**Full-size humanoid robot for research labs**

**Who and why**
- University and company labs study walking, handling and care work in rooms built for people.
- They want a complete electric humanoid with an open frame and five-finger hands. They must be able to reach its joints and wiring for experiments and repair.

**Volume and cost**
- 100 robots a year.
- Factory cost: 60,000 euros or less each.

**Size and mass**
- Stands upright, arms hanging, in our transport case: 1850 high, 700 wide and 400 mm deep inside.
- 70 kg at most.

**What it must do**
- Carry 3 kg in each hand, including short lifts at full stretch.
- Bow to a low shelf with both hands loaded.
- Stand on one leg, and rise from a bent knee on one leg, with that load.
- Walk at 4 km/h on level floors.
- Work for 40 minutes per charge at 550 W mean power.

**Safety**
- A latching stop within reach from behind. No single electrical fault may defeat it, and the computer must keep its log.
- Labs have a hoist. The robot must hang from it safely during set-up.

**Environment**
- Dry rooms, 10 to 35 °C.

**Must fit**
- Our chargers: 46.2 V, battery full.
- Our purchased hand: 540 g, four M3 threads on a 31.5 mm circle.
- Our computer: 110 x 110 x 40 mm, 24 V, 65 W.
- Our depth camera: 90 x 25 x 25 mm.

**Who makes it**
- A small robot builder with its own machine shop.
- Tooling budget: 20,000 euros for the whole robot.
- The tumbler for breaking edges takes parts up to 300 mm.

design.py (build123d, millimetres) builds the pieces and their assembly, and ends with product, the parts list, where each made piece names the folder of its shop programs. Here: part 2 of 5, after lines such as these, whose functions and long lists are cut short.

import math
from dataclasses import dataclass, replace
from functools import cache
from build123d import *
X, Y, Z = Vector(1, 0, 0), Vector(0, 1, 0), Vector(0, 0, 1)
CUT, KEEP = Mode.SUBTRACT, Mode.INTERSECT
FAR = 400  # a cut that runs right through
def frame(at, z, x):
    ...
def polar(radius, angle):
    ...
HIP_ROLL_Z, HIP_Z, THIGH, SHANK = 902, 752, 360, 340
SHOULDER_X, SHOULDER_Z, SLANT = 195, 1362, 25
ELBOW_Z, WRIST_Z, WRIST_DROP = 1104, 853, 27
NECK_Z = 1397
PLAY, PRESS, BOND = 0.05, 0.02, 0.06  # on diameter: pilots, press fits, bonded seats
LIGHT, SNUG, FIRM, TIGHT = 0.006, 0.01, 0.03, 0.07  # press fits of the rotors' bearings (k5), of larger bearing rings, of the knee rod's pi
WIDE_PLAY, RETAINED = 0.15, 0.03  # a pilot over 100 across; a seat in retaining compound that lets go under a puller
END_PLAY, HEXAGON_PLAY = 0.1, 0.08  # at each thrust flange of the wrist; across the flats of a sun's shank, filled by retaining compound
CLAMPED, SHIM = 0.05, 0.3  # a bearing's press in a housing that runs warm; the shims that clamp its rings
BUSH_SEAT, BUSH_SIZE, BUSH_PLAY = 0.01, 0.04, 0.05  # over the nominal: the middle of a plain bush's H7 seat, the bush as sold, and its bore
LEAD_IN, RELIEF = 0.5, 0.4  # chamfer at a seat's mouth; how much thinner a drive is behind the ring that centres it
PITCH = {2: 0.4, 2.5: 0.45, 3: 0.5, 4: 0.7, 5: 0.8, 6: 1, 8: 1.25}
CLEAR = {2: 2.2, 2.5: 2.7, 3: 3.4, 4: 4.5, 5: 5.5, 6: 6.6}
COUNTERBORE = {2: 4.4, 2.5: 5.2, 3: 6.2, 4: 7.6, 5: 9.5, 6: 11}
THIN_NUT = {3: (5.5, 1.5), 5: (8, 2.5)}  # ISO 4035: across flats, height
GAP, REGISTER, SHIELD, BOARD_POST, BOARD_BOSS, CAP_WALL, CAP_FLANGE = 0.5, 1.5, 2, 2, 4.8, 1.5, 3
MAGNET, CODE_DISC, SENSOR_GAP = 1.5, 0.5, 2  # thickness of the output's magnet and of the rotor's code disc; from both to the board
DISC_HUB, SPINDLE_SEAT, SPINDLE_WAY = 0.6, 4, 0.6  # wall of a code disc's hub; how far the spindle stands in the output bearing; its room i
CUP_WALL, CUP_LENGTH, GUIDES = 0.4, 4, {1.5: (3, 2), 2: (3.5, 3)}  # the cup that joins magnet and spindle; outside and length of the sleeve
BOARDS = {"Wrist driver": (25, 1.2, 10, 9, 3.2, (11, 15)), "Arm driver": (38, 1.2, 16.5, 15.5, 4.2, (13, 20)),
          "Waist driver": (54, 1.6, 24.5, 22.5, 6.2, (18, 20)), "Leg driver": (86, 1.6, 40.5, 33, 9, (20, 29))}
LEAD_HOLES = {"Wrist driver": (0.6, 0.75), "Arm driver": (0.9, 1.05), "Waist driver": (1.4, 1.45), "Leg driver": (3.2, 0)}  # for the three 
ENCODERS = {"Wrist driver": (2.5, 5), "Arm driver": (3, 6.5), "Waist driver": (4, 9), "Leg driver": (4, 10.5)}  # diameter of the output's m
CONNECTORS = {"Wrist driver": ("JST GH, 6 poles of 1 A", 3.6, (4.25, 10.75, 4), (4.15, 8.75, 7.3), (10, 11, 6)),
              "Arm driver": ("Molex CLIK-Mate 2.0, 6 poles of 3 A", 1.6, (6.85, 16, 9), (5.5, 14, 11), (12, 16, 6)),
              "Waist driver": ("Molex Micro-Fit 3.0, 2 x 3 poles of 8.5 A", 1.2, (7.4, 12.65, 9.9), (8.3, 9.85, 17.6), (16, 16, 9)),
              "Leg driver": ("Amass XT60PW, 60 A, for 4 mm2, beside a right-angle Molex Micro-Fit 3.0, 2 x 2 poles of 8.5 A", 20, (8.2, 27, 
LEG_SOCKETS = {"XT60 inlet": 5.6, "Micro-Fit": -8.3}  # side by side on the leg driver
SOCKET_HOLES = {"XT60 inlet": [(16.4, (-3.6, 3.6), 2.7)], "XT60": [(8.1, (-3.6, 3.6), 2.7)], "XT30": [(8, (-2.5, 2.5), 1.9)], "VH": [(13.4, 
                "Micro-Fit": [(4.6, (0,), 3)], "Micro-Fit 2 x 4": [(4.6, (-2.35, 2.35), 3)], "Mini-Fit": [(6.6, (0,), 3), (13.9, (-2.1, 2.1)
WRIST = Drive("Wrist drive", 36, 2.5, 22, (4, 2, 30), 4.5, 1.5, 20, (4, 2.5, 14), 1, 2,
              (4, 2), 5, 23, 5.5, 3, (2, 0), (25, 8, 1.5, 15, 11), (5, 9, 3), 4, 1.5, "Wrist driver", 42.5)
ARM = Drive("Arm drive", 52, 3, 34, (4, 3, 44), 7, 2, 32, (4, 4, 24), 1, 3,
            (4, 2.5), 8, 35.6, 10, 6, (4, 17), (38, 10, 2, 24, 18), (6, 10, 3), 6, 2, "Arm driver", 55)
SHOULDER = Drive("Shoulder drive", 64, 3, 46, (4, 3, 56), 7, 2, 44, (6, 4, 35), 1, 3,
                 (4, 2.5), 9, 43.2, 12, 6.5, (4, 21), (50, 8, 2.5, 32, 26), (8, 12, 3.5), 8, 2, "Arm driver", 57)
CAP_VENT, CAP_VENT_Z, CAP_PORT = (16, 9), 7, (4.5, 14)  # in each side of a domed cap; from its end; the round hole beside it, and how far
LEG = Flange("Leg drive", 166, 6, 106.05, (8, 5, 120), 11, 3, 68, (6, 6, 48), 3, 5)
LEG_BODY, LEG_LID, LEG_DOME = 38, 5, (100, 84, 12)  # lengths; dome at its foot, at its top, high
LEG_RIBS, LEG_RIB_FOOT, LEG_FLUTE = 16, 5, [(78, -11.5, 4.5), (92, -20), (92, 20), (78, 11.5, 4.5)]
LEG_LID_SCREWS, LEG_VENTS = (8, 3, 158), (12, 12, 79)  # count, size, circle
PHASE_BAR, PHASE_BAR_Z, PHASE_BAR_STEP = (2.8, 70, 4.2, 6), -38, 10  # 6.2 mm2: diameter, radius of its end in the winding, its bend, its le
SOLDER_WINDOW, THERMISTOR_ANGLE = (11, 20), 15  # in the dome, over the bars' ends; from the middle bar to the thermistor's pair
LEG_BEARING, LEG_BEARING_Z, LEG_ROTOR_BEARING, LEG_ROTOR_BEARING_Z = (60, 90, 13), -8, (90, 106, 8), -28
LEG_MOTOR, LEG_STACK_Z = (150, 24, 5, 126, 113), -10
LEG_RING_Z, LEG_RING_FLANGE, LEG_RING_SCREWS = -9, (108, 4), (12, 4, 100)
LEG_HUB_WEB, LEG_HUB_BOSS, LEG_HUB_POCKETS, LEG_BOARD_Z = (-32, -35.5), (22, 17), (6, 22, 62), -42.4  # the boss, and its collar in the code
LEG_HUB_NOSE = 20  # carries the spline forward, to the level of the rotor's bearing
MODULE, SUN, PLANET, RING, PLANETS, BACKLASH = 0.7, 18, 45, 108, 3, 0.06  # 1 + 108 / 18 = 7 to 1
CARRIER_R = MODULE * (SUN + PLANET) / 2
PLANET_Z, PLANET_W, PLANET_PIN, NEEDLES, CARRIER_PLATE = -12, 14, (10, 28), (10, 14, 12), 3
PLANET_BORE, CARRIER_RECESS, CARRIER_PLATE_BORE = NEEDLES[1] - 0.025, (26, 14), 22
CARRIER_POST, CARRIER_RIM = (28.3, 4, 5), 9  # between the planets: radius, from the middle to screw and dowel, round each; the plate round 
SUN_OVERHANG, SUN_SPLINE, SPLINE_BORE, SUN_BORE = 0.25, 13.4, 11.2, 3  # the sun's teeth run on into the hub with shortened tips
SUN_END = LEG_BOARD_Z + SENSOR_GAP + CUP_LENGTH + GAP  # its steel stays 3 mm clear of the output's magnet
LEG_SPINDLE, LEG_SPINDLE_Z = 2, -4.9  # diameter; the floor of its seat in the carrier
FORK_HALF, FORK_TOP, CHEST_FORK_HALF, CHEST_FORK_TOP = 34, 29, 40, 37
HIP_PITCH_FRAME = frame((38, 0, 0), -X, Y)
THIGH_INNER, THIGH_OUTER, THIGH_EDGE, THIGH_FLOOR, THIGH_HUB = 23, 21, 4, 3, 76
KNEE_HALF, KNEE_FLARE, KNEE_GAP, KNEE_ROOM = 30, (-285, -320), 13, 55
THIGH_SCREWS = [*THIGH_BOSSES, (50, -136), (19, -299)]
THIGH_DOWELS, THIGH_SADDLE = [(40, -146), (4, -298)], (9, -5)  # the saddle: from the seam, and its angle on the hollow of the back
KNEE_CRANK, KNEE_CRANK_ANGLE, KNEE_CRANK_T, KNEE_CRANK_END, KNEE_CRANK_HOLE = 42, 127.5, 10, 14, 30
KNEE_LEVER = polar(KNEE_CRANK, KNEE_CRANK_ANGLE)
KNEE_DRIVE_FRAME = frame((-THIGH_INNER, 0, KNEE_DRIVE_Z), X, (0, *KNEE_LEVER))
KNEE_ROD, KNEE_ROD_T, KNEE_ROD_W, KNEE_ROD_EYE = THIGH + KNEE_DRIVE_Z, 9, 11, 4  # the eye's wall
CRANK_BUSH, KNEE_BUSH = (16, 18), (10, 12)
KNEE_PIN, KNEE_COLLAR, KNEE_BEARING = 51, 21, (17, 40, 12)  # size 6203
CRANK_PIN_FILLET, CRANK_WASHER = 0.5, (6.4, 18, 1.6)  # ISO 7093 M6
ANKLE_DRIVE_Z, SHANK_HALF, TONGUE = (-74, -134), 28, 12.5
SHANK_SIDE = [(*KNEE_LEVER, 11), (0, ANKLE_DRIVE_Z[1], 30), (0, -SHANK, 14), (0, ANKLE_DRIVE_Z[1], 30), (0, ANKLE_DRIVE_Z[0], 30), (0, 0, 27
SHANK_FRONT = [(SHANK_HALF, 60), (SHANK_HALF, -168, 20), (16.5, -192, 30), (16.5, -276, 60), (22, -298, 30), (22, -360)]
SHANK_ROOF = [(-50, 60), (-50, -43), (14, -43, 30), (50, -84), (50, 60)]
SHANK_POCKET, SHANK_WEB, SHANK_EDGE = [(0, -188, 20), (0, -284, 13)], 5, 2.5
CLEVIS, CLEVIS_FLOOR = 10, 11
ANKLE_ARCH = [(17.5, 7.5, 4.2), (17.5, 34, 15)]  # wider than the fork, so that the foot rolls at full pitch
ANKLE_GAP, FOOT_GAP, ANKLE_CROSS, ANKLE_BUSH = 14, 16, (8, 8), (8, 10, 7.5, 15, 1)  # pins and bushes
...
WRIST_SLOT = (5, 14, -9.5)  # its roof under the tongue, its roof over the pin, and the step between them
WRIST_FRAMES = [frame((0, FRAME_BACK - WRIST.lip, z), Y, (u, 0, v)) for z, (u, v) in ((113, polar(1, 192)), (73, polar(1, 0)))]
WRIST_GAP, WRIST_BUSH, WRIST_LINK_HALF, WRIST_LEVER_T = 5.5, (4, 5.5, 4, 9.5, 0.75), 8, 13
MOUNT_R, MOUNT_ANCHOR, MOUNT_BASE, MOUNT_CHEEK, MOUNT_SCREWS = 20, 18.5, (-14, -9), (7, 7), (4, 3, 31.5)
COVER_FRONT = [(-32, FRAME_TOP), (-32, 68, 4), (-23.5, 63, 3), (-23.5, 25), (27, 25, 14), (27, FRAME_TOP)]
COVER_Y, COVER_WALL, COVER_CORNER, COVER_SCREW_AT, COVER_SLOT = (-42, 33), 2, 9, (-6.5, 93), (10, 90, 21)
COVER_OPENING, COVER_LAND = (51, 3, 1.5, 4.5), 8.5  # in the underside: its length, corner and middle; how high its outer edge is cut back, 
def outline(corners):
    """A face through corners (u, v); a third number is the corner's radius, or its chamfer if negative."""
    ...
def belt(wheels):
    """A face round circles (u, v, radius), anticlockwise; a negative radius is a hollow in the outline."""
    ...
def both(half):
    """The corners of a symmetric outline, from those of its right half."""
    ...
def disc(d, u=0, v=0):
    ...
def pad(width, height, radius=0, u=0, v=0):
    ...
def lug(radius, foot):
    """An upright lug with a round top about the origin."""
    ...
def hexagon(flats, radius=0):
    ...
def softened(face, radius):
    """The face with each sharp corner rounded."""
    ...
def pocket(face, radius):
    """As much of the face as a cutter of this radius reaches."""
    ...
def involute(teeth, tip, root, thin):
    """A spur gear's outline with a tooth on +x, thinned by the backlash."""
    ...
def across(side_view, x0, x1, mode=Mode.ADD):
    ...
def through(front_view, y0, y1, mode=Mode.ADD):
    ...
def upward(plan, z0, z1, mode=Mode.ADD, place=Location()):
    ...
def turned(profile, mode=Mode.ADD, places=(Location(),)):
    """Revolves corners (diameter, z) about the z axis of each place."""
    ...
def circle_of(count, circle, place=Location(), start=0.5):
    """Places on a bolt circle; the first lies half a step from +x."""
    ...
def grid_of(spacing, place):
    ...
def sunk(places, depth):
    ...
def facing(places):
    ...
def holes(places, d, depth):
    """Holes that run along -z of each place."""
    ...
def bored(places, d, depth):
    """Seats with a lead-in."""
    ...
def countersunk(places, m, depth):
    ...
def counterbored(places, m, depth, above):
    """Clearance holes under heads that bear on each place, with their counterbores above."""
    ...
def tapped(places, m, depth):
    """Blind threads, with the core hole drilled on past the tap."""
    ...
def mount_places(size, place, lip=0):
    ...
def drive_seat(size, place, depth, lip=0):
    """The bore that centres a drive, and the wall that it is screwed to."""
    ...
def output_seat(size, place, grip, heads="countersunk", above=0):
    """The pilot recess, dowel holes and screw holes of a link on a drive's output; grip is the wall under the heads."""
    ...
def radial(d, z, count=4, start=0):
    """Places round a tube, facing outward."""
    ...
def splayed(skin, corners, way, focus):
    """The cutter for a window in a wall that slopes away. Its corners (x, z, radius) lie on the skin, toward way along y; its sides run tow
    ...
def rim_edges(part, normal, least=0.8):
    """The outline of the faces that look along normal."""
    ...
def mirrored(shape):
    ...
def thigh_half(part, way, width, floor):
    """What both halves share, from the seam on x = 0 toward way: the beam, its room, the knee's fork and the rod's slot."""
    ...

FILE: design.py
def make_left_outer_thigh():
    output = HIP_PITCH_FRAME.position.X - LEG.proud
    with BuildPart() as thigh:
        thigh_half(thigh, 1, THIGH_OUTER, THIGH_FLOOR)
        across(disc(THIGH_HUB), THIGH_OUTER, output + LEG.pilot)
        output_seat(LEG, HIP_PITCH_FRAME, output - THIGH_OUTER + THIGH_FLOOR)
        countersunk([frame((THIGH_OUTER, y, z), X, Y) for y, z in THIGH_SCREWS[:-1]], 4, THIGH_OUTER)
        counterbored([frame((THIGH_OUTER - 4, *THIGH_SCREWS[-1]), X, Y)], 4, THIGH_OUTER - 4, KNEE_HALF)
        holes([frame((0, y, z), -X, Y) for y, z in THIGH_DOWELS], 4 + PRESS, 9)
    return thigh.part


def make_left_inner_thigh():
    with BuildPart() as thigh:
        thigh_half(thigh, -1, THIGH_INNER, LEG.lip)
        drive_seat(LEG, KNEE_DRIVE_FRAME, 0)
        tapped([frame((0, y, z), X, Y) for y, z in THIGH_SCREWS], 4, 11)
        holes([frame((0, y, z), X, Y) for y, z in THIGH_DOWELS], 4 - PRESS, 9)
    return thigh.part


def make_right_outer_thigh():
    return mirrored(make_left_outer_thigh())


def make_right_inner_thigh():
    return mirrored(make_left_inner_thigh())


def crank_web(size, radius, thickness, end, rim=2.5):
    """A crank on a drive's output, in the drive's frame."""
    upward(belt([(0, 0, size.hub / 2 + rim), (radius, 0, end)]), size.shoulder, size.shoulder + thickness)
    output_seat(size, Location(), thickness - size.pilot)


def make_crank(size, radius, thickness, end, thread, rim=2.5):
    with BuildPart() as crank:
        crank_web(size, radius, thickness, end, rim)
        holes([Pos(radius, 0, size.shoulder + thickness)], thread, thickness)
    return crank.part


def make_knee_crank(stock=0):
    """One piece of steel with its pin, for the rod's 10 kN; stock is left on the pin for the grinder."""
    face, length, journal, blend = LEG.shoulder + KNEE_CRANK_T, KNEE_ROD_T + 2 * GAP, CRANK_BUSH[0] + 2 * stock, CRANK_PIN_FILLET
    with BuildPart() as crank:
        crank_web(LEG, KNEE_CRANK, KNEE_CRANK_T, KNEE_CRANK_END)
        holes([Pos(0, 0, face)], KNEE_CRANK_HOLE, KNEE_CRANK_T)
        turned([(0, 0), (journal + 2 * blend, 0), (journal, 0, blend), (journal, length, -0.3), (0, length)], places=[Pos(KNEE_CRANK, 0, face)])
        tapped([Pos(KNEE_CRANK, 0, face + length)], 6, 10)
    return crank.part


def make_ankle_crank():
    with BuildPart() as crank:
        crank_web(ARM, ANKLE_CRANK, ANKLE_CRANK_T, 7)
        upward(pad(FAR, FAR, 0, CRANK_STEP_AT + FAR / 2), ARM.shoulder, ARM.shoulder + CRANK_STEP, CUT)
        holes([Pos(ANKLE_CRANK, 0, ARM.shoulder + ANKLE_CRANK_T)], 5, ANKLE_CRANK_T)
    return crank.part


def make_small_crank():
    return make_crank(WRIST, SMALL_CRANK, SMALL_CRANK_T, 4, 3, rim=1.5)


def make_knee_rod():
    eyes = ((0, CRANK_BUSH[1]), (KNEE_ROD, KNEE_BUSH[1]))
    with BuildPart() as rod:
        bar = pad(KNEE_ROD, KNEE_ROD_W, 0, KNEE_ROD / 2) + [disc(bush + 2 * KNEE_ROD_EYE, x) for x, bush in eyes]
        upward(softened(bar, 12), -KNEE_ROD_T / 2, KNEE_ROD_T / 2)
        for x, bush in eyes:
            bored([Pos(x, 0, KNEE_ROD_T / 2)], bush + BUSH_SEAT, KNEE_ROD_T)
    return rod.part


def make_knee_pin():
    """Pressed into the shank up to its collar, which also spaces the outer bearing."""
    journal, end, race = KNEE_BEARING[0] + SNUG, KNEE_PIN / 2, KNEE_GAP + GAP
    with BuildPart() as pin:
        turned([(10, -end), (journal, -end, -LEAD_IN), (journal, TONGUE), (KNEE_COLLAR, TONGUE), (KNEE_COLLAR, race), (journal, race), (journal, end, -LEAD_IN), (10, end)])
    return pin.part


def make_left_shank():
    with BuildPart() as shank:
        across(belt(SHANK_SIDE), -SHANK_HALF, SHANK_HALF)
        through(outline(both(SHANK_FRONT)), -FAR, FAR, KEEP)
        fillet(rim_edges(shank, X) + rim_edges(shank, -X), SHANK_EDGE)
        for way in (-1, 1):
            across(outline(SHANK_ROOF), way * TONGUE, way * FAR, CUT)
            across(belt(SHANK_POCKET), way * SHANK_WEB / 2, way * FAR, CUT)
        across(disc(KNEE_COLLAR), -TONGUE, -KNEE_GAP - GAP)
        for place in ANKLE_FRAMES:
            drive_seat(ARM, place, 2 * SHANK_HALF - ARM.lip)
        through(pad(CLEVIS, 80, 4.2, 0, CLEVIS_FLOOR + 40), -FAR, FAR, CUT)
        through(pad(CLEVIS, 80, 4.2, 0, 40), CLEVIS_FLOOR, FAR, CUT)  # the rod lies here when the knee is bent
        through(pad(2 * ANKLE_GAP, 40, 0, 0, -SHANK), -FAR, FAR, CUT)
        through(outline(both([(x, z - SHANK, r) for x, z, r in ANKLE_ARCH])), -FAR, FAR, CUT)
        for (y, z), d in (((0, 0), KNEE_BEARING[0] - TIGHT), (KNEE_LEVER, KNEE_BUSH[0] - FIRM)):
            bored([frame((TONGUE, y, z), X, Y)], d, 2 * SHANK_HALF)
        holes([frame((SHANK_HALF, 0, -SHANK), X, Y)], ANKLE_BUSH[1] + BUSH_SEAT, 2 * SHANK_HALF)
    return shank.part


def make_right_shank():
    return mirrored(make_left_shank())


def make_cross(reach_x, reach_y, pin, half):
    """A block with two crossed pin holes."""
    with BuildPart() as cross:
        upward(pad(2 * reach_x, 2 * reach_y, 3), -half, half)
        bored([frame((way * reach_x, 0, 0), way * X, Y) for way in (-1, 1)], pin - PRESS, reach_x)
        bored([frame((0, -reach_y, 0), -Y, X)], pin - PRESS, 2 * reach_y)
    return cross.part


def make_ankle_cross():
    return make_cross(*(gap - ANKLE_BUSH[4] - PLAY for gap in (ANKLE_GAP, FOOT_GAP)), *ANKLE_CROSS)


def sole_screw_places(z):
    return facing([Pos(x, y, z) for x, y in SOLE_SCREWS])


def make_foot():
    seat, depth = ANKLE_BUSH[1] + BUSH_SEAT, 2 * (FOOT_GAP + FOOT_LUG_T) + 2
    with BuildPart() as foot:
        upward(belt(FOOT_PLAN), FOOT_UNDER, 0)
        across(outline(FOOT_SIDE), -FAR, FAR, KEEP)
        fillet(rim_edges(foot, Z), FOOT_EDGE)
        upward(pad(2 * FOOT_CHANNEL, 130, 14, 0, 25), FOOT_TOP, 0, CUT)
        through(lug(FOOT_LUG, FOOT_TOP - 1), -FOOT_GAP - FOOT_LUG_T, -FOOT_GAP)
        across(belt([(FOOT_GAP, FOOT_TOP - 1, 0), (HEEL_LEVER + HEEL_END, FOOT_TOP - 1, 0), (HEEL_LEVER, 0, HEEL_END), (FOOT_GAP + 6, 4, 6)]), -HEEL_LUG, HEEL_LUG)
        turned([(0, 0), (seat, 0), (seat, -depth), (0, -depth - 0.3 * seat)], CUT, [frame((0, -FOOT_GAP - FOOT_LUG_T, 0), -Y, X)])
        holes([frame((0, HEEL_LEVER + HEEL_END + 1, 0), Y, X)], KNOCK_OUT, HEEL_LEVER - FOOT_GAP)
        holes([frame((HEEL_LUG, HEEL_LEVER, 0), X, Y)], 5, 2 * HEEL_LUG)
        for y, width, length, depth in FOOT_POCKETS:
            upward(pad(width, length, 16, 0, y), FOOT_UNDER, FOOT_UNDER + depth, CUT)
        tapped(sole_screw_places(FOOT_UNDER), 3, 7.5)
    return foot.part


def make_sole_plate():
    """Closes the foot's pockets and carries the rubber; the two are changed together."""
    with BuildPart() as plate:
        upward(belt(FOOT_PLAN), 0, SOLE_PLATE)
        holes(sole_screw_places(0), CLEAR[3], SOLE_PLATE)
    return plate.part


def make_sole():
    with BuildPart() as sole:
        upward(belt(FOOT_PLAN), 0, SOLE_T)
        holes(sole_screw_places(0), SOLE_WELL, SOLE_T)
    return sole.part


def make_rod(m, centres):
    """A push rod with a thread at each end, along z; the rod ends' centres lie at 0 and at centres."""
    *_, reach, depth, bar = ROD_END[m]
    tip, shoulder = reach - depth, reach + THIN_NUT[m][1] + 4 * PITCH[m]
    with BuildPart() as rod:
        turned([(0, tip), (m, tip, -PITCH[m]), (m, shoulder), (bar, shoulder), (bar, centres - shoulder), (m, centres - shoulder), (m, centres - tip, -PITCH[m]), (0, centres - tip)])
    return rod.part


# ================================================================ chest, neck and head
def shoulder_seat_places():
    """The frames of the left and right shoulder pitch drives, in the core."""
    left = Pos(0, 0, -CORE_Z) * SHOULDER_AXIS * SHOULDER_PITCH_FRAME
    return left, Rot(0, 0, 180) * left


def neck_screw_places(z):
    at = NECK_DRIVE_FRAME.position
    return [Pos(way * (at.X - WRIST.lip + NECK_BRACKET[0] / 2), at.Y + y, z) for way in (-1, 1) for y in (-NECK_BRACKET_SCREW_Y, NECK_BRACKET_SCREW_Y)]


def eye_places():
    return [Pos(way * EYE_AT[0], EYE_AT[1], CORE_TOP) for way in (-1, 1)]


def lug_places():
    """Where the lifting lugs' dowels leave the core's back."""
    return [frame((way * EYE_AT[0], CORE_HALF, CORE_TOP - EYE_LUG[2] / 2), Y, X) for way in (-1, 1)]


def lug_screw_places(place):
    return [place * Pos(way * EYE_LUG_SCREW_X, 0) for way in (-1, 1)]


def board_boss_places():
    return [frame(POWER_BOARD_AT, -Y, X) * Pos(x, y) for x, y in POWER_BOARD_SCREWS]


def guard_screw_places(y):
    return [frame((way * GUARD_SCREW_X, y, (CORE_TOP + CORE_POCKET[-1][1]) / 2), -Y, X) for way in (-1, 1)]


def make_chest_core():
    seats = shoulder_seat_places()
    low, back, high = ((seats[0] * Pos(0, t, -SEAT_LENGTH - s)).position for t, s in ((-SEAT_TUBE / 2, 0), (-SEAT_TUBE / 2, 16), (SEAT_TUBE / 2, 0)))
    crest = low + (high - low) * (CORE_TOP - low.Z) / (high.Z - low.Z)
    with BuildPart() as core:
        through(outline(both([(CHEST_FORK_HALF, 0), (CORE_SIDE, CORE_FLANK, 10), (CORE_SIDE, back.Z - 10, 12), (back.X, back.Z), (low.X, low.Z), (crest.X, CORE_TOP)])), -CORE_HALF, CORE_HALF)
        *walls, (side, front_roof, corner) = CORE_POCKET
        for way, roof in ((-1, front_roof), (1, CORE_ROOF)):
            through(outline(both([*walls, (side, roof, corner)])), way * CORE_WEB / 2, way * CORE_HALF, CUT)
        for x, z, width, height in CORE_WINDOWS:
            through(pad(width, height, 7, x, z), -CORE_HALF, CORE_HALF, CUT)
        through(pad(*BATTERY_PLUG_WAY, 7, 0, BATTERY_AT[2]), -CORE_HALF, CORE_HALF, CUT)
        through(pad(FAR, CORE_NOTCH[0], 0, 0, CORE_NOTCH[1]), -CORE_HALF, -CORE_WEB / 2, CUT)
        for bosses, m, depth in ((grid_of(COMPUTER_SCREWS, frame(COMPUTER_AT, -Y, X)), 4, 11), (board_boss_places(), 3, 7.5)):
            turned([(0, 0), (2 * m + 1, 0), (2 * m + 1, bosses[0].position.Y), (0, bosses[0].position.Y)], places=bosses)
            tapped(bosses, m, depth)
        holes(grid_of(BATTERY_SCREWS, frame(BATTERY_AT, Y, X)), 4, CORE_WEB)
        holes([frame(SWITCH_AT, -Y, X) * Pos(x, 0) for x in (-SWITCH_SCREW_X, SWITCH_SCREW_X)], 3, CORE_WEB)
        holes([frame(RESISTOR_AT, Y, X) * Pos(x, 0) for x in (-RESISTOR_SCREW_X, RESISTOR_SCREW_X)], 3, CORE_WEB)
        holes([frame((way * CORE_WEB_WAYS[0], CORE_WEB / 2, CORE_WEB_WAYS[1]), Y, X) for way in (-1, 1)], CORE_WEB_WAYS[2], CORE_WEB)
        for seat in seats:
            face = seat * Pos(0, 0, -SEAT_LENGTH)
            holes([face], SHOULDER.od + 1, SHOULDER.length - SEAT_LENGTH + 4)
            holes([face], CORE_PLUG_WAY, SHOULDER.length - SEAT_LENGTH + 12)
            tapped(sunk([seat * p for p in SHOULDER_SEAT_SCREWS], SEAT_FLANGE[2]), 4, 7.5)
        tapped(facing(CORE_FEET), 5, 9)
        holes(facing(CORE_DOWELS), 4 - PRESS, 8)
        holes([p for p in neck_screw_places(CORE_TOP) if p.position.Y < 0], 4, CORE_TOP - front_roof)
        tapped([p for p in neck_screw_places(CORE_TOP) if p.position.Y > 0], 4, 10)
        bored(lug_places(), 5 - PRESS, 8)
        tapped([p for place in lug_places() for p in lug_screw_places(place)], 5, 13.5)
        tapped(guard_screw_places(-CORE_HALF), 3, 7.5)
        upward(pad(*CORE_NECK_WAY[:2], 5, 0, CORE_NECK_WAY[2]), front_roof, CORE_TOP, CUT)
        for way in (-1, 1):
            tapped(post_places(way, CORE_HALF), 3, 8)
    return core.part


def make_lifting_lug():
    """Stands on the core's back, on z = 0; its -y is up."""
    width, length, height = EYE_LUG
    with BuildPart() as block:
        upward(pad(width, height, 1.5), 0, length)
        holes(lug_screw_places(Pos(0, 0, length)), CLEAR[5], length)
        bored(facing([Location()]), 5 + PRESS, 7)
        holes([frame((0, -height / 2, EYE_AT[1] - CORE_HALF), -Y, X)], EYE[0], height)
    return block.part


def make_neck_guard():
    """Lies flat, with the core's z as its y."""
    with BuildPart() as guard:
        upward(outline(both(GUARD)), 0, GUARD_T)
        for slot in GUARD_SLOTS:
            upward(belt(slot), 0, GUARD_T, CUT)
        holes([Pos(p.position.X, p.position.Z, GUARD_T) for p in guard_screw_places(0)], CLEAR[3], GUARD_T)
    return guard.part


def make_shoulder_seat():
    (width, length, thickness), (band, band_length) = SEAT_FLANGE, SEAT_BAND
    with BuildPart() as seat:
        turned([(0, -SEAT_LENGTH), (SEAT_TUBE - RELIEF, -SEAT_LENGTH), (SEAT_TUBE - RELIEF, -band_length), (band, -band_length), (band, SHOULDER.lip, -LEAD_IN), (0, SHOULDER.lip)])
        upward(pad(length, width, 7), -SEAT_LENGTH, thickness - SEAT_LENGTH)
        drive_seat(SHOULDER, Location(), SEAT_LENGTH)
        holes(SHOULDER_SEAT_SCREWS, CLEAR[4], thickness)
    return seat.part


def cage_body(way, wall):
    """One half of the faceted chest, toward way along y, or the room inside it."""
    sections = []
    for k, (z, half, front, breast, side, back, spine) in enumerate(CAGE_ROWS):
        depth, flat = (front, breast) if way < 0 else (back, spine)
        corners = [(half - wall, -way), (half - wall, way * (side - wall / 2), CAGE_CORNER - wall), (flat - wall / 2, way * (depth - wall), CAGE_CORNER - wall)]
        lift = {0: -wall * (way < 0), len(CAGE_ROWS) - 1: -wall / 3}.get(k, 0)
        sections.append(Pos(0, 0, z + lift) * outline(both(corners)).outer_wire())
    return Solid.make_loft(sections, ruled=True)


def panel_blister(wall, mode):
    through(pad(PANEL[0] - 2 * wall, PANEL[1] - 2 * wall, PANEL[2] - wall, 0, PANEL_AT[2]), PANEL_AT[1] - 30 - wall, PANEL_AT[1] - wall, mode)


def post_places(way, y):
    return [frame((x, way * y, z), way * Y, X) for x, z in CAGE_POSTS]

def cage_half(way):
    middle, rib = (CAGE_BREAST, CAGE_FRONT_RIB) if way < 0 else (CAGE_BACK_WINDOWS, CAGE_BACK_RIB)
    skin = cage_body(way, CAGE_WALL / 2)
    sides = [splayed(skin, [(s * x, z, r) for x, z, r in w], way, CAGE_FOCUS) for w in (*(CAGE_WINDOWS if way < 0 else CAGE_WINDOWS[:2]), rib) for s in (-1, 1)]
    with BuildPart() as cage:
        add(cage_body(way, 0))
        if way > 0:
            panel_blister(0, Mode.ADD)
        with BuildPart(mode=CUT):  # the inside, the side windows and the shoulders' openings, less the posts that stand on the chest core
            add([cage_body(way, CAGE_WALL), *sides])
            for seat in shoulder_seat_places():
                upward(disc(SEAT_TUBE + 2), -SEAT_LENGTH, 20, place=seat)
            if way > 0:
                panel_blister(CAGE_WALL, Mode.ADD)
                for seat in shoulder_seat_places():
                    behind = frame(seat.position, way_of(seat), Y)
                    upward(pad(2 * CAGE_CABLE, CAGE_CABLE, CAGE_CABLE / 2 - 1, SEAT_TUBE / 2), -SEAT_LENGTH, 20, place=behind)
            turned([(0, 0), (CAGE_POST, 0), (CAGE_POST, CAGE_DEPTH), (0, CAGE_DEPTH)], CUT, post_places(way, CORE_HALF))
        for window in (*middle, CAGE_NECK, CAGE_WAIST):
            through(outline(both(window)), -way, way * CAGE_DEPTH, CUT)
        counterbored(post_places(way, CORE_HALF + CAGE_WALL), 3, CAGE_WALL, CAGE_DEPTH)
        if way > 0:
            for x, hole, *_ in CONTROLS.values():
                holes([frame(PANEL_AT, Y, X) * Pos(x, 0)], hole + 0.4, CAGE_WALL)
            upward(pad(2 * EYE_AT[0] + EYE_WELL, EYE_WELL, EYE_WELL / 2, 0, EYE_AT[1]), CORE_TOP, FAR, CUT)
        through(pad(2 * FAR, 2 * FAR), way * CAGE_SEAM, way * FAR, KEEP)
    return cage.part


def make_front_cage():
    return cage_half(-1)


def make_back_cage():
    return cage_half(1)


def make_left_neck_bracket():
    """Holds one of the two neck drives in the top of the chest; drawn about that drive's mounting face."""
    length, depth, height = NECK_BRACKET
    with BuildPart() as bracket:
        across(pad(depth, height), -WRIST.lip, length - WRIST.lip)
        drive_seat(WRIST, Pos(-NECK_DRIVE_FRAME.position) * NECK_DRIVE_FRAME, length - WRIST.lip)
        holes([Pos(length / 2 - WRIST.lip, y, height / 2) for y in (-NECK_BRACKET_SCREW_Y, NECK_BRACKET_SCREW_Y)], CLEAR[4], height)
    return bracket.part


def make_right_neck_bracket():
    return mirrored(make_left_neck_bracket())


def make_neck_base():
    at, top = NECK_DRIVE_FRAME.position, NECK_FLOOR + NECK_PLATE
    inner, outer, front, back = at.X - WRIST.lip, at.X - WRIST.lip + NECK_BRACKET[0], at.Y - NECK_BRACKET[1] / 2, at.Y + NECK_BRACKET[1] / 2
    radius, thickness = NECK_LUG
    with BuildPart() as base:
        upward(outline(both([(outer - 2, front, 4), (outer - 2, back, 4), (inner, back, 2), (inner, NECK_LUG_GAP + thickness, 3.5)])), NECK_FLOOR, top)
        for way in (-1, 1):
            through(lug(radius, top), way * NECK_LUG_GAP, way * (NECK_LUG_GAP + thickness))
        holes([frame((0, -FAR / 2, 0), -Y, X)], NECK_BUSH[1] + BUSH_SEAT, FAR)
        holes(neck_screw_places(top), CLEAR[4], NECK_PLATE)
    return base.part


def make_neck_cross():
    return make_cross(NECK_GAP - NECK_BUSH[4] - PLAY, NECK_LUG_GAP - NECK_BUSH[4] - PLAY, *NECK_CROSS)


def make_neck_column():
    drive = frame((0, 0, HEAD_Z - NECK_Z), -Z, Y)
    face, bridge = HEAD_Z - NECK_Z - WRIST.proud, NECK_LEVER[1]
    with BuildPart() as column:
        through(outline(both(NECK_FRONT)), -FAR, FAR)
        across(belt([(0, 0, NECK_LUG[0] - 0.5), (NECK_HALF - 6, bridge + 2, 6), (NECK_HALF, FAR, 0), (-NECK_HALF, FAR, 0), (6 - NECK_HALF, bridge + 2, 6)]), -FAR, FAR, KEEP)
        through(pad(2 * NECK_GAP, 60, 4.5, 0, bridge - 30), -FAR, FAR, CUT)
        under = [(NECK_HALF - 1, bridge, 0), (NECK_LEVER[0] - NECK_LEVER_END, bridge, 0), (NECK_LEVER[0] - NECK_LEVER_END, bridge - NECK_LEVER_END, 0)]
        across(belt([(*NECK_LEVER, NECK_LEVER_END), (NECK_HALF + 12, bridge + 20, -12), (NECK_HALF - 1, bridge + 30, 0), *under]), -NECK_LEVER_HALF, NECK_LEVER_HALF)
        upward(disc(WRIST.hub + 5), NECK_TOP, face + WRIST.pilot)
        upward(disc(NECK_BORE), 0, face - 5, CUT)
        through(pad(*NECK_FLUTE[:2], 5.5, 0, NECK_FLUTE[2]), -FAR, 2.5 - NECK_HALF, CUT)
        output_seat(WRIST, drive, 5, "cap")
        holes([frame((FAR / 2, 0, 0), X, Y)], NECK_BUSH[1] + BUSH_SEAT, FAR)
        holes([frame((NECK_LEVER_HALF, *NECK_LEVER), X, Y)], 3, 2 * NECK_LEVER_HALF)
    return column.part


def make_head_post():
    with BuildPart() as post:
        turned([(0, -WRIST.lip), (POST_D, -WRIST.lip, -LEAD_IN), (POST_D, POST_TOP), (0, POST_TOP)])
        drive_seat(WRIST, frame((0, 0, 0), -Z, Y), POST_TOP)
        through(pad(*POST_WINDOW[:2], 11, 0, POST_WINDOW[2]), -FAR, FAR, CUT)
        holes(radial(POST_D, POST_TOP - POST_PLUG / 2, 2), CLEAR[3], POST_D / 2)
    return post.part


@cache
def head_body(wall):
    """The smooth skull, or the room inside it."""
    sections = []
    for k, (z, half, front, back) in enumerate(HEAD_ROWS):
        ways = [polar(1, 15 * n) for n in range(24)]
        scaled = [(c, s, (abs(c) ** HEAD_FULLNESS + abs(s) ** HEAD_FULLNESS) ** (-1 / HEAD_FULLNESS)) for c, s in ways]
        drop = wall * max(k + 4 - len(HEAD_ROWS), 0) / 3 + (k == 0) * wall / 5
        points = [((half - wall) * c * f, (back - front) / 2 + ((back + front) / 2 - wall) * s * f, z - drop) for c, s, f in scaled]
        sections.append(Wire([Edge.make_spline(points[6:] + points[:6], periodic=True, parameters=list(range(25)))]))
    return Solid.make_loft(sections)


def make_head_cage():
    shelf_y, shelf_depth, shelf_z, shelf_t = HEAD_SHELF
    with BuildPart() as cage:
        add(head_body(0))
        add(head_body(HEAD_WALL), mode=CUT)
        extrude(section(head_body(HEAD_WALL), Plane.XY.offset(HEAD_ROWS[0][0] + HEAD_LAND), mode=Mode.PRIVATE), HEAD_WALL, both=True, mode=CUT)
        add(splayed(head_body(HEAD_WALL / 2), both(HEAD_FACE), -1, HEAD_FOCUS), mode=CUT)
        for window in HEAD_BACK_WINDOWS:
            through(outline(both(window)), 30, FAR, CUT)
        for window in (HEAD_JAW, *HEAD_SIDE_WINDOWS):
            across(outline(window), -FAR, FAR, CUT)
        upward(pad(*HEAD_CROWN[:2], 14, 0, HEAD_CROWN[2]), HEAD_ROWS[5][0], FAR, CUT)
        with BuildPart():
            upward(pad(FAR, shelf_depth, 0, 0, shelf_y), shelf_z, shelf_z + shelf_t)
            across(outline([(shelf_y, shelf_z + 1), (shelf_y, shelf_z - 2), (-POST_D / 2, POST_TOP), (POST_D / 2, POST_TOP), (FAR, shelf_z - 2), (FAR, shelf_z + 1)]), -HEAD_BEAM / 2, HEAD_BEAM / 2)
            add(head_body(1), mode=KEEP)
        turned([(0, POST_TOP - POST_PLUG), (WRIST.od - 0.3, POST_TOP - POST_PLUG, -LEAD_IN), (WRIST.od - 0.3, POST_TOP), (POST_D, POST_TOP), (POST_D, POST_TOP + 8), (0, POST_TOP + 8)])
        holes([Pos(0, 0, FAR)], 14, FAR)  # way for the camera's cable
        holes(radial(WRIST.od, POST_TOP - POST_PLUG / 2, 2), 2.4, 12)
        holes([Pos(x, CAMERA_Y, shelf_z + shelf_t) for x in (-CAMERA_SCREW_X, CAMERA_SCREW_X)], CLEAR[3], shelf_t)
    return cage.part


# ================================================================ arm
def make_shoulder_housing():
    """On the shoulder pitch output, round the roll drive; x runs outward along the slanted axis."""
    output = SHOULDER.proud - SHOULDER_REACH
    slot_x, slot_w, slot_h = HOUSING_SLOT
    with BuildPart() as housing:
        through(belt([(0, 0, HOUSING_R), (output - SHOULDER.pilot, HOUSING_FLANGE, 0), (output - SHOULDER.pilot, -HOUSING_FLANGE, 0)]), -HOUSING_HALF, HOUSING_HALF)
        fillet([e for e in rim_edges(housing, Y) + rim_edges(housing, -Y) if e.center().X > output], 2)
        for way in (-1, 1):
            through(outline(HOUSING_RECESS), way * (HOUSING_HALF - 5), way * HOUSING_HALF, CUT)
        through(pad(slot_w, slot_h, 4.2, slot_x), -FAR, FAR, CUT)
        drive_seat(SHOULDER, SHOULDER_ROLL_FRAME, 2 * HOUSING_HALF - SHOULDER.lip)
        across(disc(SHOULDER.hub), output + HOUSING_FLOOR, FAR, CUT)  # the driver's way to the output screws
        output_seat(SHOULDER, SHOULDER_PITCH_FRAME, HOUSING_FLOOR, "cap")
    return housing.part


def make_left_shoulder_bracket():
    at = UPPER_ARM_FRAME.position
    inside, foot = SHOULDER_ROLL_FRAME.position.Y - SHOULDER.shoulder, at.Z + ARM.shoulder
    with BuildPart() as bracket:
        through(belt(SHOULDER_PLATE), inside - ARM_PLATE, inside)
        chamfer([e for e in rim_edges(bracket, -Y) if e.center().Z > foot], 1)
        upward(outline([(at.X - ARM_FOOT_R, inside), (at.X + ARM_FOOT_R, inside), (at.X + ARM_FOOT_R, ARM_FOOT_R, ARM_FOOT_R), (at.X - ARM_FOOT_R, ARM_FOOT_R, ARM_FOOT_R)]), foot, foot + ARM_PLATE + 1)
        output_seat(SHOULDER, Rot(0, -SLANT, 0) * SHOULDER_ROLL_FRAME, ARM_PLATE - SHOULDER.pilot)
        output_seat(ARM, UPPER_ARM_FRAME, ARM_PLATE + 1 - ARM.pilot)
    return bracket.part


def make_right_shoulder_bracket():
    return mirrored(make_left_shoulder_bracket())


def sleeve(length, turn=0):
    """A tube round an arm drive, with a collar at each end and four screws for the plug below."""
    top, bottom = SLEEVE_COLLARS
    turned([(0, ARM.lip), (SLEEVE_COLLAR, ARM.lip, -1.5), (SLEEVE_COLLAR, -top + 5), (SLEEVE_D, -top), (SLEEVE_D, bottom + 5 - length), (SLEEVE_COLLAR, bottom - length), (SLEEVE_COLLAR, -length, -LEAD_IN), (0, -length)])
    drive_seat(ARM, Location(), length)
    countersunk(radial(SLEEVE_COLLAR, PLUG / 2 - length, start=turn), 3, SLEEVE_COLLAR / 4)


def make_upper_arm_sleeve():
    with BuildPart() as tube:
        sleeve(SLEEVE_LENGTH)
        for row, z in enumerate(SLEEVE_ROWS):
            for place in radial(SLEEVE_D, z, SLEEVE_HOLES):
                upward(hexagon(SLEEVE_HEX, SLEEVE_HEX_R), -SLEEVE_D / 4, 1, CUT, Rot(0, 0, 180 / SLEEVE_HOLES * (row % 2)) * place)
    return tube.part


def make_forearm_sleeve():
    with BuildPart() as tube:
        sleeve(FOREARM_SLEEVE, FOREARM_SCREWS)
        across(Pos(0, FOREARM_WAY_Z) * lug(FOREARM_WAY / 2, -PLUG), 0, FAR, CUT)
    return tube.part


def plug(z, turn=0):
    """The end that goes into a sleeve, with its shoulder on z."""
    turned([(0, z - 2), (SLEEVE_D - 1, z - 2), (SLEEVE_D - 1, z), (ARM.od, z), (ARM.od, z + PLUG, -LEAD_IN), (0, z + PLUG)])
    tapped(radial(ARM.od, z + PLUG / 2, start=turn), 3, 7)


def make_elbow_stem():
    with BuildPart() as stem:
        across(softened(disc(2 * ELBOW_RING) + pad(2 * STEM_HALF, 2 * STEM_TOP, 0, 0, STEM_TOP), 6.5), -FAR, FAR)
        through(outline(STEM_FRONT), -FAR, FAR, KEEP)
        plug(STEM_TOP)
        drive_seat(ARM, ELBOW_FRAME, 40)
    return stem.part


def make_elbow_bracket():
    inside, foot = ELBOW_FRAME.position.X + ARM.shoulder, FOREARM_FRAME.position.Z + ARM.shoulder
    r = ELBOW_PLATE_R
    with BuildPart() as bracket:
        across(lug(r, foot), inside, inside + ARM_PLATE)
        chamfer(rim_edges(bracket, X), 1)
        upward(outline([(-r, -r, r), (inside, -r), (inside, r), (-r, r, r)]), foot, foot + ARM_PLATE)
        output_seat(ARM, ELBOW_FRAME, ARM_PLATE - ARM.pilot)
        output_seat(ARM, FOREARM_FRAME, ARM_PLATE - ARM.pilot)
    return bracket.part


def cover_screw_places():
    return [frame((x, *COVER_SCREW_AT), math.copysign(1, x) * X, Y) for x in (COVER_FRONT[0][0], COVER_FRONT[-1][0])]


def make_left_forearm_frame():
    """Carries the two wrist drives, and the wrist's fork on a tongue along its inner side."""
    with BuildPart() as forearm:
        through(outline(FRAME_FRONT), -FRAME_HALF, FRAME_BACK)
        through(pad(FAR, 100, 0, 0, -8), FRAME_HALF, FAR, CUT)
        across(pad(2 * WRIST_GAP, 40, 4.2, 0, WRIST_SLOT[0] - 20), -FAR, FAR, CUT)
        across(pad(2 * WRIST_GAP, 40, 4.2, 0, WRIST_SLOT[1] - 20), WRIST_SLOT[2], FAR, CUT)
        plug(FRAME_TOP, FOREARM_SCREWS)
        for place in WRIST_FRAMES:
            drive_seat(WRIST, place, FRAME_HALF + FRAME_BACK - WRIST.lip)
        bored([frame((0, -FRAME_HALF, 0), -Y, X)], WRIST_BUSH[0] - PRESS, 2 * FRAME_HALF)
        upward(disc(FRAME_POCKET), FRAME_TOP + 1, FAR, CUT)
        for angle, floor in zip(FRAME_WAYS, (FRAME_TOP + 1, FRAME_TOP - 2)):
            upward(belt([(*polar(radius, angle), FRAME_WAY / 2) for radius in (FRAME_POCKET / 2, SLEEVE_COLLAR / 2)]), floor, FAR, CUT)
        tapped([frame((way * FRAME_FRONT[-1][0], *COVER_SCREW_AT), way * X, Y) for way in (-1, 1)], 3, 7)
    return forearm.part


def make_right_forearm_frame():
    return mirrored(make_left_forearm_frame())


def make_left_forearm_cover():
    (x0, top), (x1, _), (y0, y1) = COVER_FRONT[0], COVER_FRONT[-1], COVER_Y
    half, bottom, (length, corner, _, middle) = FRAME_FRONT[-1][0], COVER_FRONT[3][1], COVER_OPENING
    with BuildPart() as cover:
        upward(pad(x1 - x0, y1 - y0, COVER_CORNER, (x0 + x1) / 2, (y0 + y1) / 2), bottom, top - 2.5)
        through(outline(COVER_FRONT), -FAR, FAR, KEEP)
        with BuildPart(mode=CUT):
            upward(pad(x1 - x0 - 2 * COVER_WALL, y1 - y0 - 2 * COVER_WALL, COVER_CORNER - COVER_WALL, (x0 + x1) / 2, (y0 + y1) / 2), bottom, top)
            through(outline([(c[0] - math.copysign(COVER_WALL, c[0]), c[1] + COVER_WALL, *c[2:]) for c in COVER_FRONT]), -FAR, FAR, KEEP)
        upward(pad(2 * half + 4, *COVER_OPENING), bottom, bottom + 16, CUT)  # the tongue, the rods and the hand's cable leave here
        across(pad(length - 2 * corner, 2 * COVER_LAND, 0, middle, bottom), 0, FAR, CUT)
        across(pad(*COVER_SLOT[:2], 4, COVER_SLOT[2], bottom), -FAR, 0, CUT)  # the pitch rod swings out here
        for place in cover_screw_places():
            reach = abs(place.position.X) - half
            upward(disc(8), -reach, -1, place=place)
            countersunk([place], 3, reach)
    return cover.part


def make_right_forearm_cover():
    return mirrored(make_left_forearm_cover())


def make_wrist_link():
    """Swings on the roll pin, with the roll rod's lever, and carries the pitch pin below."""
    half_y, half_x = (gap - WRIST_BUSH[4] - END_PLAY for gap in (WRIST_GAP, WRIST_LINK_HALF))
    with BuildPart() as link:
        through(lug(half_x, -FAR), -half_y, half_y)
        across(outline([(-half_y, FAR), (-half_y, -WRIST_DROP - half_y, half_y), (half_y, -WRIST_DROP - half_y, half_y), (half_y, FAR)]), -FAR, FAR, KEEP)
        through(belt([(0, 0, 5.5), (SMALL_CRANK, 0, 4)]), -half_y, half_y)
        through(disc(8, SMALL_CRANK), -WRIST_LEVER_T / 2, WRIST_LEVER_T / 2)
        holes([frame((0, half_y, 0), Y, X)], WRIST_BUSH[1] + BUSH_SEAT, 2 * half_y)
        holes([frame((half_x, 0, -WRIST_DROP), X, Y)], WRIST_BUSH[1] + BUSH_SEAT, 2 * half_x)
        holes([frame((SMALL_CRANK, WRIST_LEVER_T / 2, 0), Y, X)], 3, WRIST_LEVER_T)
    return link.part


def make_hand_mount():
    (under, top), (radius, thickness) = MOUNT_BASE, MOUNT_CHEEK
    with BuildPart() as mount:
        upward(disc(2 * MOUNT_R), under, top)
        for way in (-1, 1):
            across(lug(radius, top), way * WRIST_LINK_HALF, way * (WRIST_LINK_HALF + thickness))
        through(lug(4, top), MOUNT_ANCHOR - 5, MOUNT_ANCHOR)  # for the pitch rod
        bored([frame((way * (WRIST_LINK_HALF + thickness), 0, 0), way * X, Y) for way in (-1, 1)], WRIST_BUSH[0] - PRESS, thickness)
        holes([frame((0, MOUNT_ANCHOR, 0), Y, X)], 3, 5)
        countersunk(circle_of(MOUNT_SCREWS[0], MOUNT_SCREWS[2], Pos(0, 0, top)), MOUNT_SCREWS[1], top - under)
    return mount.part


# ================================================================ drives: the stacked sizes
def tie_places(size, z):
    return circle_of(size.ties[0], size.circle, Pos(0, 0, z), 0)


def stack_dowel_places(size, z):
    """The dowels that take the reducer's reaction from its ring to the output bearing, between ties and mounts."""
    return circle_of(size.ties[0] // 2, size.circle, Pos(0, 0, z), 0.125)


def boss_places(size, z, planetary):
    """The screws in a reducer's output: three between the planets, or six in the flexspline's boss."""
    return facing(circle_of(3, size.outs[2], Pos(0, 0, z), 0) if planetary else circle_of(6, size.boss[1], Pos(0, 0, z)))


def board_screw_places(board, place):
    return [place * Pos(0, way * BOARDS[board][2]) for way in (-1, 1)]


def make_gear_housing(size):
    front, back, seat = size.z_cup + REGISTER - 0.1, size.z_ring - size.flange / 2 + 0.1, size.register + PLAY
    with BuildPart() as housing:
        turned([(size.shell, front), (size.shell, back), (seat, back, -0.3), (seat, size.z_ring), (size.bore, size.z_ring), (size.bore, size.z_cup), (seat, size.z_cup), (seat, front, -0.3)])
        holes(tie_places(size, size.z_cup), CLEAR[size.ties[1]], FAR)
        holes(stack_dowel_places(size, size.z_cup), size.ties[1] + (PRESS if size.bonded else -PRESS), FAR)
    return housing.part


def make_motor_housing(size):
    front, seat, stator, ball = size.z_web + size.flange / 2 - 0.1, size.register + PLAY, size.motor[0], size.ball[1] + RETAINED
    with BuildPart() as housing:
        turned([(size.shell, front), (size.shell, size.z_shield, -0.3), (stator + BOND, size.z_shield, -0.3), (stator + BOND, size.z_stack), (stator - 1.5, size.z_stack), (stator - 1.5, size.z_room),
                (ball, size.z_room, -0.3), (ball, size.z_web - 1), (size.ball[1] - 1.2, size.z_web - 1), (size.ball[1] - 1.2, size.z_web), (seat, size.z_web), (seat, front, -0.3)])
        holes(tie_places(size, size.z_web), CLEAR[size.ties[1]], FAR)
    return housing.part


def make_end_shield(size):
    board, _, screw_r, lead_r, lead_d, _ = BOARDS[size.board]
    ball, nose, spigot, post = size.ball[1] + RETAINED, size.z_rear - GAP, size.motor[0], size.cap_bore - PLAY
    bosses = [belt([(0, way * screw_r, BOARD_BOSS / 2), (0, way * board, BOARD_BOSS / 2)]) for way in (-1, 1)]
    with BuildPart() as shield:
        turned([(ball, nose, -0.3), (size.ball[1] + 3, nose), (size.ball[1] + 3, size.z_shield + 1), (spigot, size.z_shield + 1, -0.3), (spigot, size.z_shield), (size.shell, size.z_shield), (size.shell, size.z_cap),
                (post, size.z_cap), (post, size.z_board, -0.3), (size.ball[1] - 1.2, size.z_board), (size.ball[1] - 1.2, nose - size.ball[2]), (ball, nose - size.ball[2])])
        upward(pocket(disc(board - 2) - bosses, 2.1), size.z_board, size.z_cap, CUT)  # room for the board's underside
        upward(disc(2 * ENCODERS[size.board][1] + 4), size.z_cap, size.z_cap + CODE_DISC + 0.3, CUT)  # and for the code disc
        holes(tie_places(size, size.z_shield), CLEAR[size.ties[1]], SHIELD)
        holes(board_screw_places(size.board, Pos(0, 0, size.z_rear)), 2, FAR)
        holes([Pos(-lead_r, 0, size.z_rear)], lead_d, FAR)  # way for the motor's leads
    return shield.part


def cap_port_places(size):
    return [frame((way * size.dome / 2, way * CAP_PORT[1], size.z_end + CAP_VENT_Z), way * X, Y) for way in (-1, 1)]


def make_cap(size):
    end = size.z_end
    floor, ledge, recess = end + CAP_WALL, size.z_tie + 1, size.circle - COUNTERBORE[size.ties[1]] - 1.6
    outside = [(size.shell, size.z_tie, -LEAD_IN), (size.dome, size.z_tie), (size.dome, end, -2)] if size.dome else [(size.shell, end, -0.3)]
    inside = [(size.cap_bore, floor)] if size.dome else [(recess, floor), (recess, ledge), (size.cap_bore, ledge)]
    with BuildPart() as cap:
        turned([(size.cap_bore, size.z_cap, -0.3), (size.shell, size.z_cap, -0.3), *outside, (0, end), (0, floor), *inside])
        upward(pad(*BOARDS[size.board][5], 3.2, CONNECTORS[size.board][1]), end, floor, CUT)  # over the board's socket
        if size.dome:
            holes(tie_places(size, size.z_cap), CLEAR[size.ties[1]], CAP_FLANGE)
            across(pad(*CAP_VENT, 3.2, 0, end + CAP_VENT_Z), -FAR, FAR, CUT)
            holes(cap_port_places(size), CAP_PORT[0], size.dome / 4)
        else:
            counterbored(facing(tie_places(size, size.z_tie)), size.ties[1], size.z_cap - size.z_tie, size.ties[1])
    return cap.part


def cup_size(board):
    return ENCODERS[board][0] + 2 * CUP_WALL


def shank_socket(size):
    """The section of the hexagon that is broached into a rotor's shaft, and its two ends."""
    pilot, flats, length = size.shank
    return hexagon(flats), size.z_web - pilot - length - GAP, size.z_web - pilot


def make_rotor_shaft(size):
    """Its rear end is bored for the spindle's guide, and round the magnet's cup."""
    journal, stub, barrel, end = size.ball[0] + LIGHT, size.stub + LIGHT, size.motor[4] - BOND, size.z_board + SENSOR_GAP
    way, recess, floor, (guide, guide_length) = size.spindle + SPINDLE_WAY, cup_size(size.board) + GAP, end + CUP_LENGTH + GAP, GUIDES[size.spindle]
    if size.shank:
        socket, deep, pilot = shank_socket(size)
        drilled, chips = size.shank[1] + 0.1, deep - 1.5
        nose = [(way, chips), (drilled, chips), (drilled, pilot), (size.stub, pilot), (size.stub, size.z_web), (journal, size.z_web, -0.3)]
    else:
        nose = [(way, size.z_ring), (stub, size.z_ring, -0.3), *([(stub, size.z_web), (journal, size.z_web, -0.3)] if stub < journal else [])]
    with BuildPart() as shaft:
        turned([*nose, (journal, size.z_room), (journal + 1, size.z_room), (journal + 1, size.z_stack + 1), (size.motor[4] + 1.5, size.z_stack + 1),
                (size.motor[4] + 1.5, size.z_stack), (barrel, size.z_stack), (barrel, size.z_rear, -0.3), (journal + 1, size.z_rear), (journal + 1, size.z_rear - GAP), (journal, size.z_rear - GAP),
                (journal, end, -0.2), (recess, end), (recess, floor), (guide, floor), (guide, floor + guide_length), (way, floor + guide_length)])
        if size.shank:
            upward(socket, deep, pilot, CUT)
        else:
            upward(pad(journal, journal, 0, size.flat + journal / 2), size.z_web, size.z_ring, CUT)
    return shaft.part


def make_magnet_cup(board, spindle):
    """Centres the magnet, at z = 0, on the spindle's end, which stops on the magnet's back."""
    pole, outside = ENCODERS[board][0], cup_size(board)
    with BuildPart() as cup:
        turned([(pole, 0), (outside, 0), (outside, CUP_LENGTH), (spindle, CUP_LENGTH), (spindle, MAGNET), (pole, MAGNET)])
    return cup.part


def phase_places():
    """The frames of a leg drive's three phase bars, each about the drive's axis."""
    return [Rot(0, 0, 180 + k * PHASE_BAR_STEP) for k in (-1, 0, 1)]


def lead_spots(name):
    """The middle phase's lies innermost, or the bars stand in a row."""
    radius, circle = BOARDS[name][3], LEAD_HOLES[name][1]
    if not circle:
        return [tuple((place * Pos(radius, 0)).position)[:2] for place in phase_places()]
    return [(x - radius, y) for x, y in (polar(circle, angle) for angle in (120, 0, 240))]


def leg_socket_mouth():
    _, x, (*_, length), *_ = CONNECTORS["Leg driver"]
    return x + length


def socket_holes(mouth, sockets, thickness):
    for kind, middle in sockets.items():
        for back, row, d in SOCKET_HOLES[kind]:
            holes([mouth * Pos(-back, middle + y) for y in row], d, thickness)


def make_driver_board(name):
    diameter, thickness = BOARDS[name][:2]
    with BuildPart() as board:
        upward(disc(diameter), 0, thickness)
        holes(board_screw_places(name, Pos(0, 0, thickness)), CLEAR[2], thickness)
        holes([Pos(x, y, thickness) for x, y in lead_spots(name)], LEAD_HOLES[name][0], thickness)
        if name == "Leg driver":
            socket_holes(Pos(leg_socket_mouth(), 0, thickness), LEG_SOCKETS, thickness)
    return board.part


def outlet_place(name):
    """The middle of an outlet's mouth on the power board's edge, with x outward."""
    _, angle, along, *_ = OUTLETS[name]
    return Rot(0, 0, angle) * Pos(POWER_BOARD[angle % 180 // 90] / 2, along, POWER_BOARD[2])


def battery_pin_spots():
    """Plus, then minus."""
    return [(way * BATTERY_PINS[0] / 2, BATTERY_AT[2] - POWER_BOARD_AT[2]) for way in (-1, 1)]


def make_power_board():
    with BuildPart() as board:
        upward(pad(*POWER_BOARD[:2]), 0, POWER_BOARD[2])
        holes([Pos(x, y, POWER_BOARD[2]) for x, y in POWER_BOARD_SCREWS], 3.2, POWER_BOARD[2])
        for name, (*_, sockets) in OUTLETS.items():
            socket_holes(outlet_place(name), sockets, POWER_BOARD[2])
        holes([Pos(x, y, POWER_BOARD[2]) for x, y in battery_pin_spots()], BATTERY_PINS[1], POWER_BOARD[2])
    return board.part

# ================================================================ drives: hip pitch and knee
def make_leg_housing():
    stator, _, coil, gap, _ = LEG_MOTOR
    race, front = LEG_BEARING[1] - CLAMPED, LEG_BEARING_Z + LEG_BEARING[2] + SHIM
    with BuildPart() as housing:
        turned([(race - 8, front + 2), (LEG.lip_bore - WIDE_PLAY, front + 2, -LEAD_IN), (LEG.lip_bore - WIDE_PLAY, 0), (LEG.od, 0, -1), (LEG.od, -LEG_BODY), (stator + BOND, -LEG_BODY, -LEAD_IN), (stator + BOND, LEG_STACK_Z),
                (stator - 3, LEG_STACK_Z), (stator - 3, LEG_RING_Z), (race, LEG_RING_Z, -LEAD_IN), (race, front), (race - 8, front)])
        upward(disc(stator - 3) - disc(gap + 2), LEG_RING_Z, LEG_STACK_Z + coil + 1, CUT)  # room for the end winding
        for k in range(LEG_RIBS):
            upward(outline(LEG_FLUTE), -LEG_BODY, -LEG_RIB_FOOT, CUT, Rot(0, 0, 360 * (k + 0.5) / LEG_RIBS))
        holes(mount_places(LEG, Pos(0, 0, -LEG.lip)), LEG.mounts[1], -LEG_RING_Z)
        tapped(facing(circle_of(LEG_RING_SCREWS[0], LEG_RING_SCREWS[2], Pos(0, 0, LEG_RING_Z))), LEG_RING_SCREWS[1], 7.5)
        tapped(facing(circle_of(LEG_LID_SCREWS[0], LEG_LID_SCREWS[2], Pos(0, 0, -LEG_BODY), 0)), LEG_LID_SCREWS[1], 7)
    return housing.part


def make_leg_lid():
    (foot, top, height), (board, thickness, _, lead_r, _, (length, width)) = LEG_DOME, BOARDS["Leg driver"]
    stator, back, seat = LEG_MOTOR[0], -LEG_BODY - LEG_LID, LEG_BOARD_Z - thickness
    with BuildPart() as lid:
        turned([(stator - 3, 1.5 - LEG_BODY), (stator, 1.5 - LEG_BODY, -LEAD_IN), (stator, -LEG_BODY), (LEG.od, -LEG_BODY), (LEG.od, back, -LEAD_IN), (foot, back), (top, back - height), (0, back - height),
                (0, back - height + CAP_WALL), (board - 10, back - height + CAP_WALL), (board - 10, seat), (board + 1, seat), (board + 1, back + 2.5), (stator - 3, back + 2.5)])
        vents = facing(circle_of(LEG_VENTS[0], LEG_VENTS[2], Pos(0, 0, back - height)))
        holes([vents[k] for k in (1, 4, 5, 6, 7, 10)], LEG_VENTS[1], height - 2.5)
        upward(pad(2 * length, width, 3.2, board / 2), back - height, back, CUT)  # the chain's plug lies here
        upward(pad(*SOLDER_WINDOW, 3.2, GAP - lead_r), back - height, seat - 2, CUT)  # the phase bars are soldered through here, once the lid is on
        countersunk(facing(circle_of(LEG_LID_SCREWS[0], LEG_LID_SCREWS[2], Pos(0, 0, back), 0)), LEG_LID_SCREWS[1], LEG_LID)
        tapped(board_screw_places("Leg driver", Pos(0, 0, seat)), 2, 4.5)
    return lid.part


def make_phase_bar():
    """Runs from the end winding inward, between rotor and lid, and turns through the board."""
    (d, start, bend, leg), inner = PHASE_BAR, BOARDS["Leg driver"][3]
    with BuildPart() as bar:
        with BuildLine(Plane.XZ):
            FilletPolyline((start, PHASE_BAR_Z), (inner, PHASE_BAR_Z), (inner, PHASE_BAR_Z - bend - leg), radius=bend)
        with BuildSketch(Plane((start, 0, PHASE_BAR_Z), z_dir=X)):
            Circle(d / 2)
        sweep()
    return bar.part


def make_rotor_hub():
    barrel, (_, race, width), (web, back), (boss, collar) = LEG_MOTOR[4] - BOND, LEG_ROTOR_BEARING, LEG_HUB_WEB, LEG_HUB_BOSS
    mouth, rear, seat, end = LEG_RING_FLANGE[0] + 1.5, LEG_STACK_Z - LEG_MOTOR[1], LEG_ROTOR_BEARING_Z, LEG_BOARD_Z + SENSOR_GAP
    with BuildPart() as hub:
        turned([(mouth, LEG_STACK_Z), (barrel, LEG_STACK_Z, -LEAD_IN), (barrel, rear), (LEG_MOTOR[4] + 4, rear), (LEG_MOTOR[4] + 4, back), (boss, back), (boss, end + CODE_DISC), (collar, end + CODE_DISC), (collar, end),
                (SPLINE_BORE, end), (SPLINE_BORE, seat), (LEG_HUB_NOSE, seat), (LEG_HUB_NOSE, web), (race - 4, web), (race - 4, seat), (race + RETAINED, seat), (race + RETAINED, seat + width, -LEAD_IN), (mouth, seat + width)])
        upward(hub_spline(), end, seat, CUT)
        holes(facing(circle_of(LEG_HUB_POCKETS[0], LEG_HUB_POCKETS[2], Pos(0, 0, back))), LEG_HUB_POCKETS[1], web - back - 1.5)  # the floor keeps the grease off the board
    return hub.part


def hub_spline():
    """The section of the rotor hub's broach; the tips centre the sun."""
    return involute(SUN, (SUN_SPLINE + RETAINED - MODULE * SUN) / 2, (MODULE * SUN - SPLINE_BORE) / 2 + 0.05, -PRESS)


def make_ring_gear():
    (flange, thickness), (seat, _, width), z = LEG_RING_FLANGE, LEG_ROTOR_BEARING, LEG_ROTOR_BEARING_Z
    tips, race = MODULE * (RING - 1.6), LEG_BEARING[1]
    with BuildPart() as ring:
        turned([(race - 10, LEG_BEARING_Z), (race - PLAY, LEG_BEARING_Z, -0.3), (race - PLAY, LEG_RING_Z), (flange, LEG_RING_Z), (flange, LEG_RING_Z - thickness), (seat + 2, LEG_RING_Z - thickness),
                (seat + 2, z + width), (seat - RETAINED, z + width), (seat - RETAINED, z, -LEAD_IN), (tips, z), (tips, LEG_RING_Z - 2), (race - 10, LEG_RING_Z - 2)])
        upward(ring_teeth(), z, LEG_RING_Z, CUT)
        holes(circle_of(LEG_RING_SCREWS[0], LEG_RING_SCREWS[2], Pos(0, 0, LEG_RING_Z)), CLEAR[LEG_RING_SCREWS[1]], thickness)
    return ring.part


def ring_teeth():
    """The section of the ring gear's broach."""
    return involute(RING, 1.25 * MODULE, 0.9 * MODULE, -BACKLASH)


def make_sun():
    front = PLANET_Z + SUN_OVERHANG
    with BuildPart() as sun:
        upward(involute(SUN, MODULE, 1.25 * MODULE, BACKLASH), SUN_END, front)
        upward(disc(FAR) - disc(SUN_SPLINE), SUN_END, LEG_ROTOR_BEARING_Z, CUT)
        holes([Pos(0, 0, front)], SUN_BORE, FAR)
        holes(facing([Pos(0, 0, SUN_END)]), *GUIDES[LEG_SPINDLE])
    return sun.part


def make_planet():
    with BuildPart() as planet:
        upward(involute(PLANET, MODULE, 1.25 * MODULE, BACKLASH), -PLANET_W, 0)
        holes([Location()], PLANET_BORE, PLANET_W)
    return planet.part


def planet_places(z):
    return circle_of(PLANETS, 2 * CARRIER_R, Pos(0, 0, z), 0)


def post_pairs(z):
    """The screws and the dowels in the carrier's posts."""
    return ([Rot(0, 0, 360 * (k + 0.5) / PLANETS) * Pos(CARRIER_POST[0], way * CARRIER_POST[1], z) for k in range(PLANETS)] for way in (-1, 1))
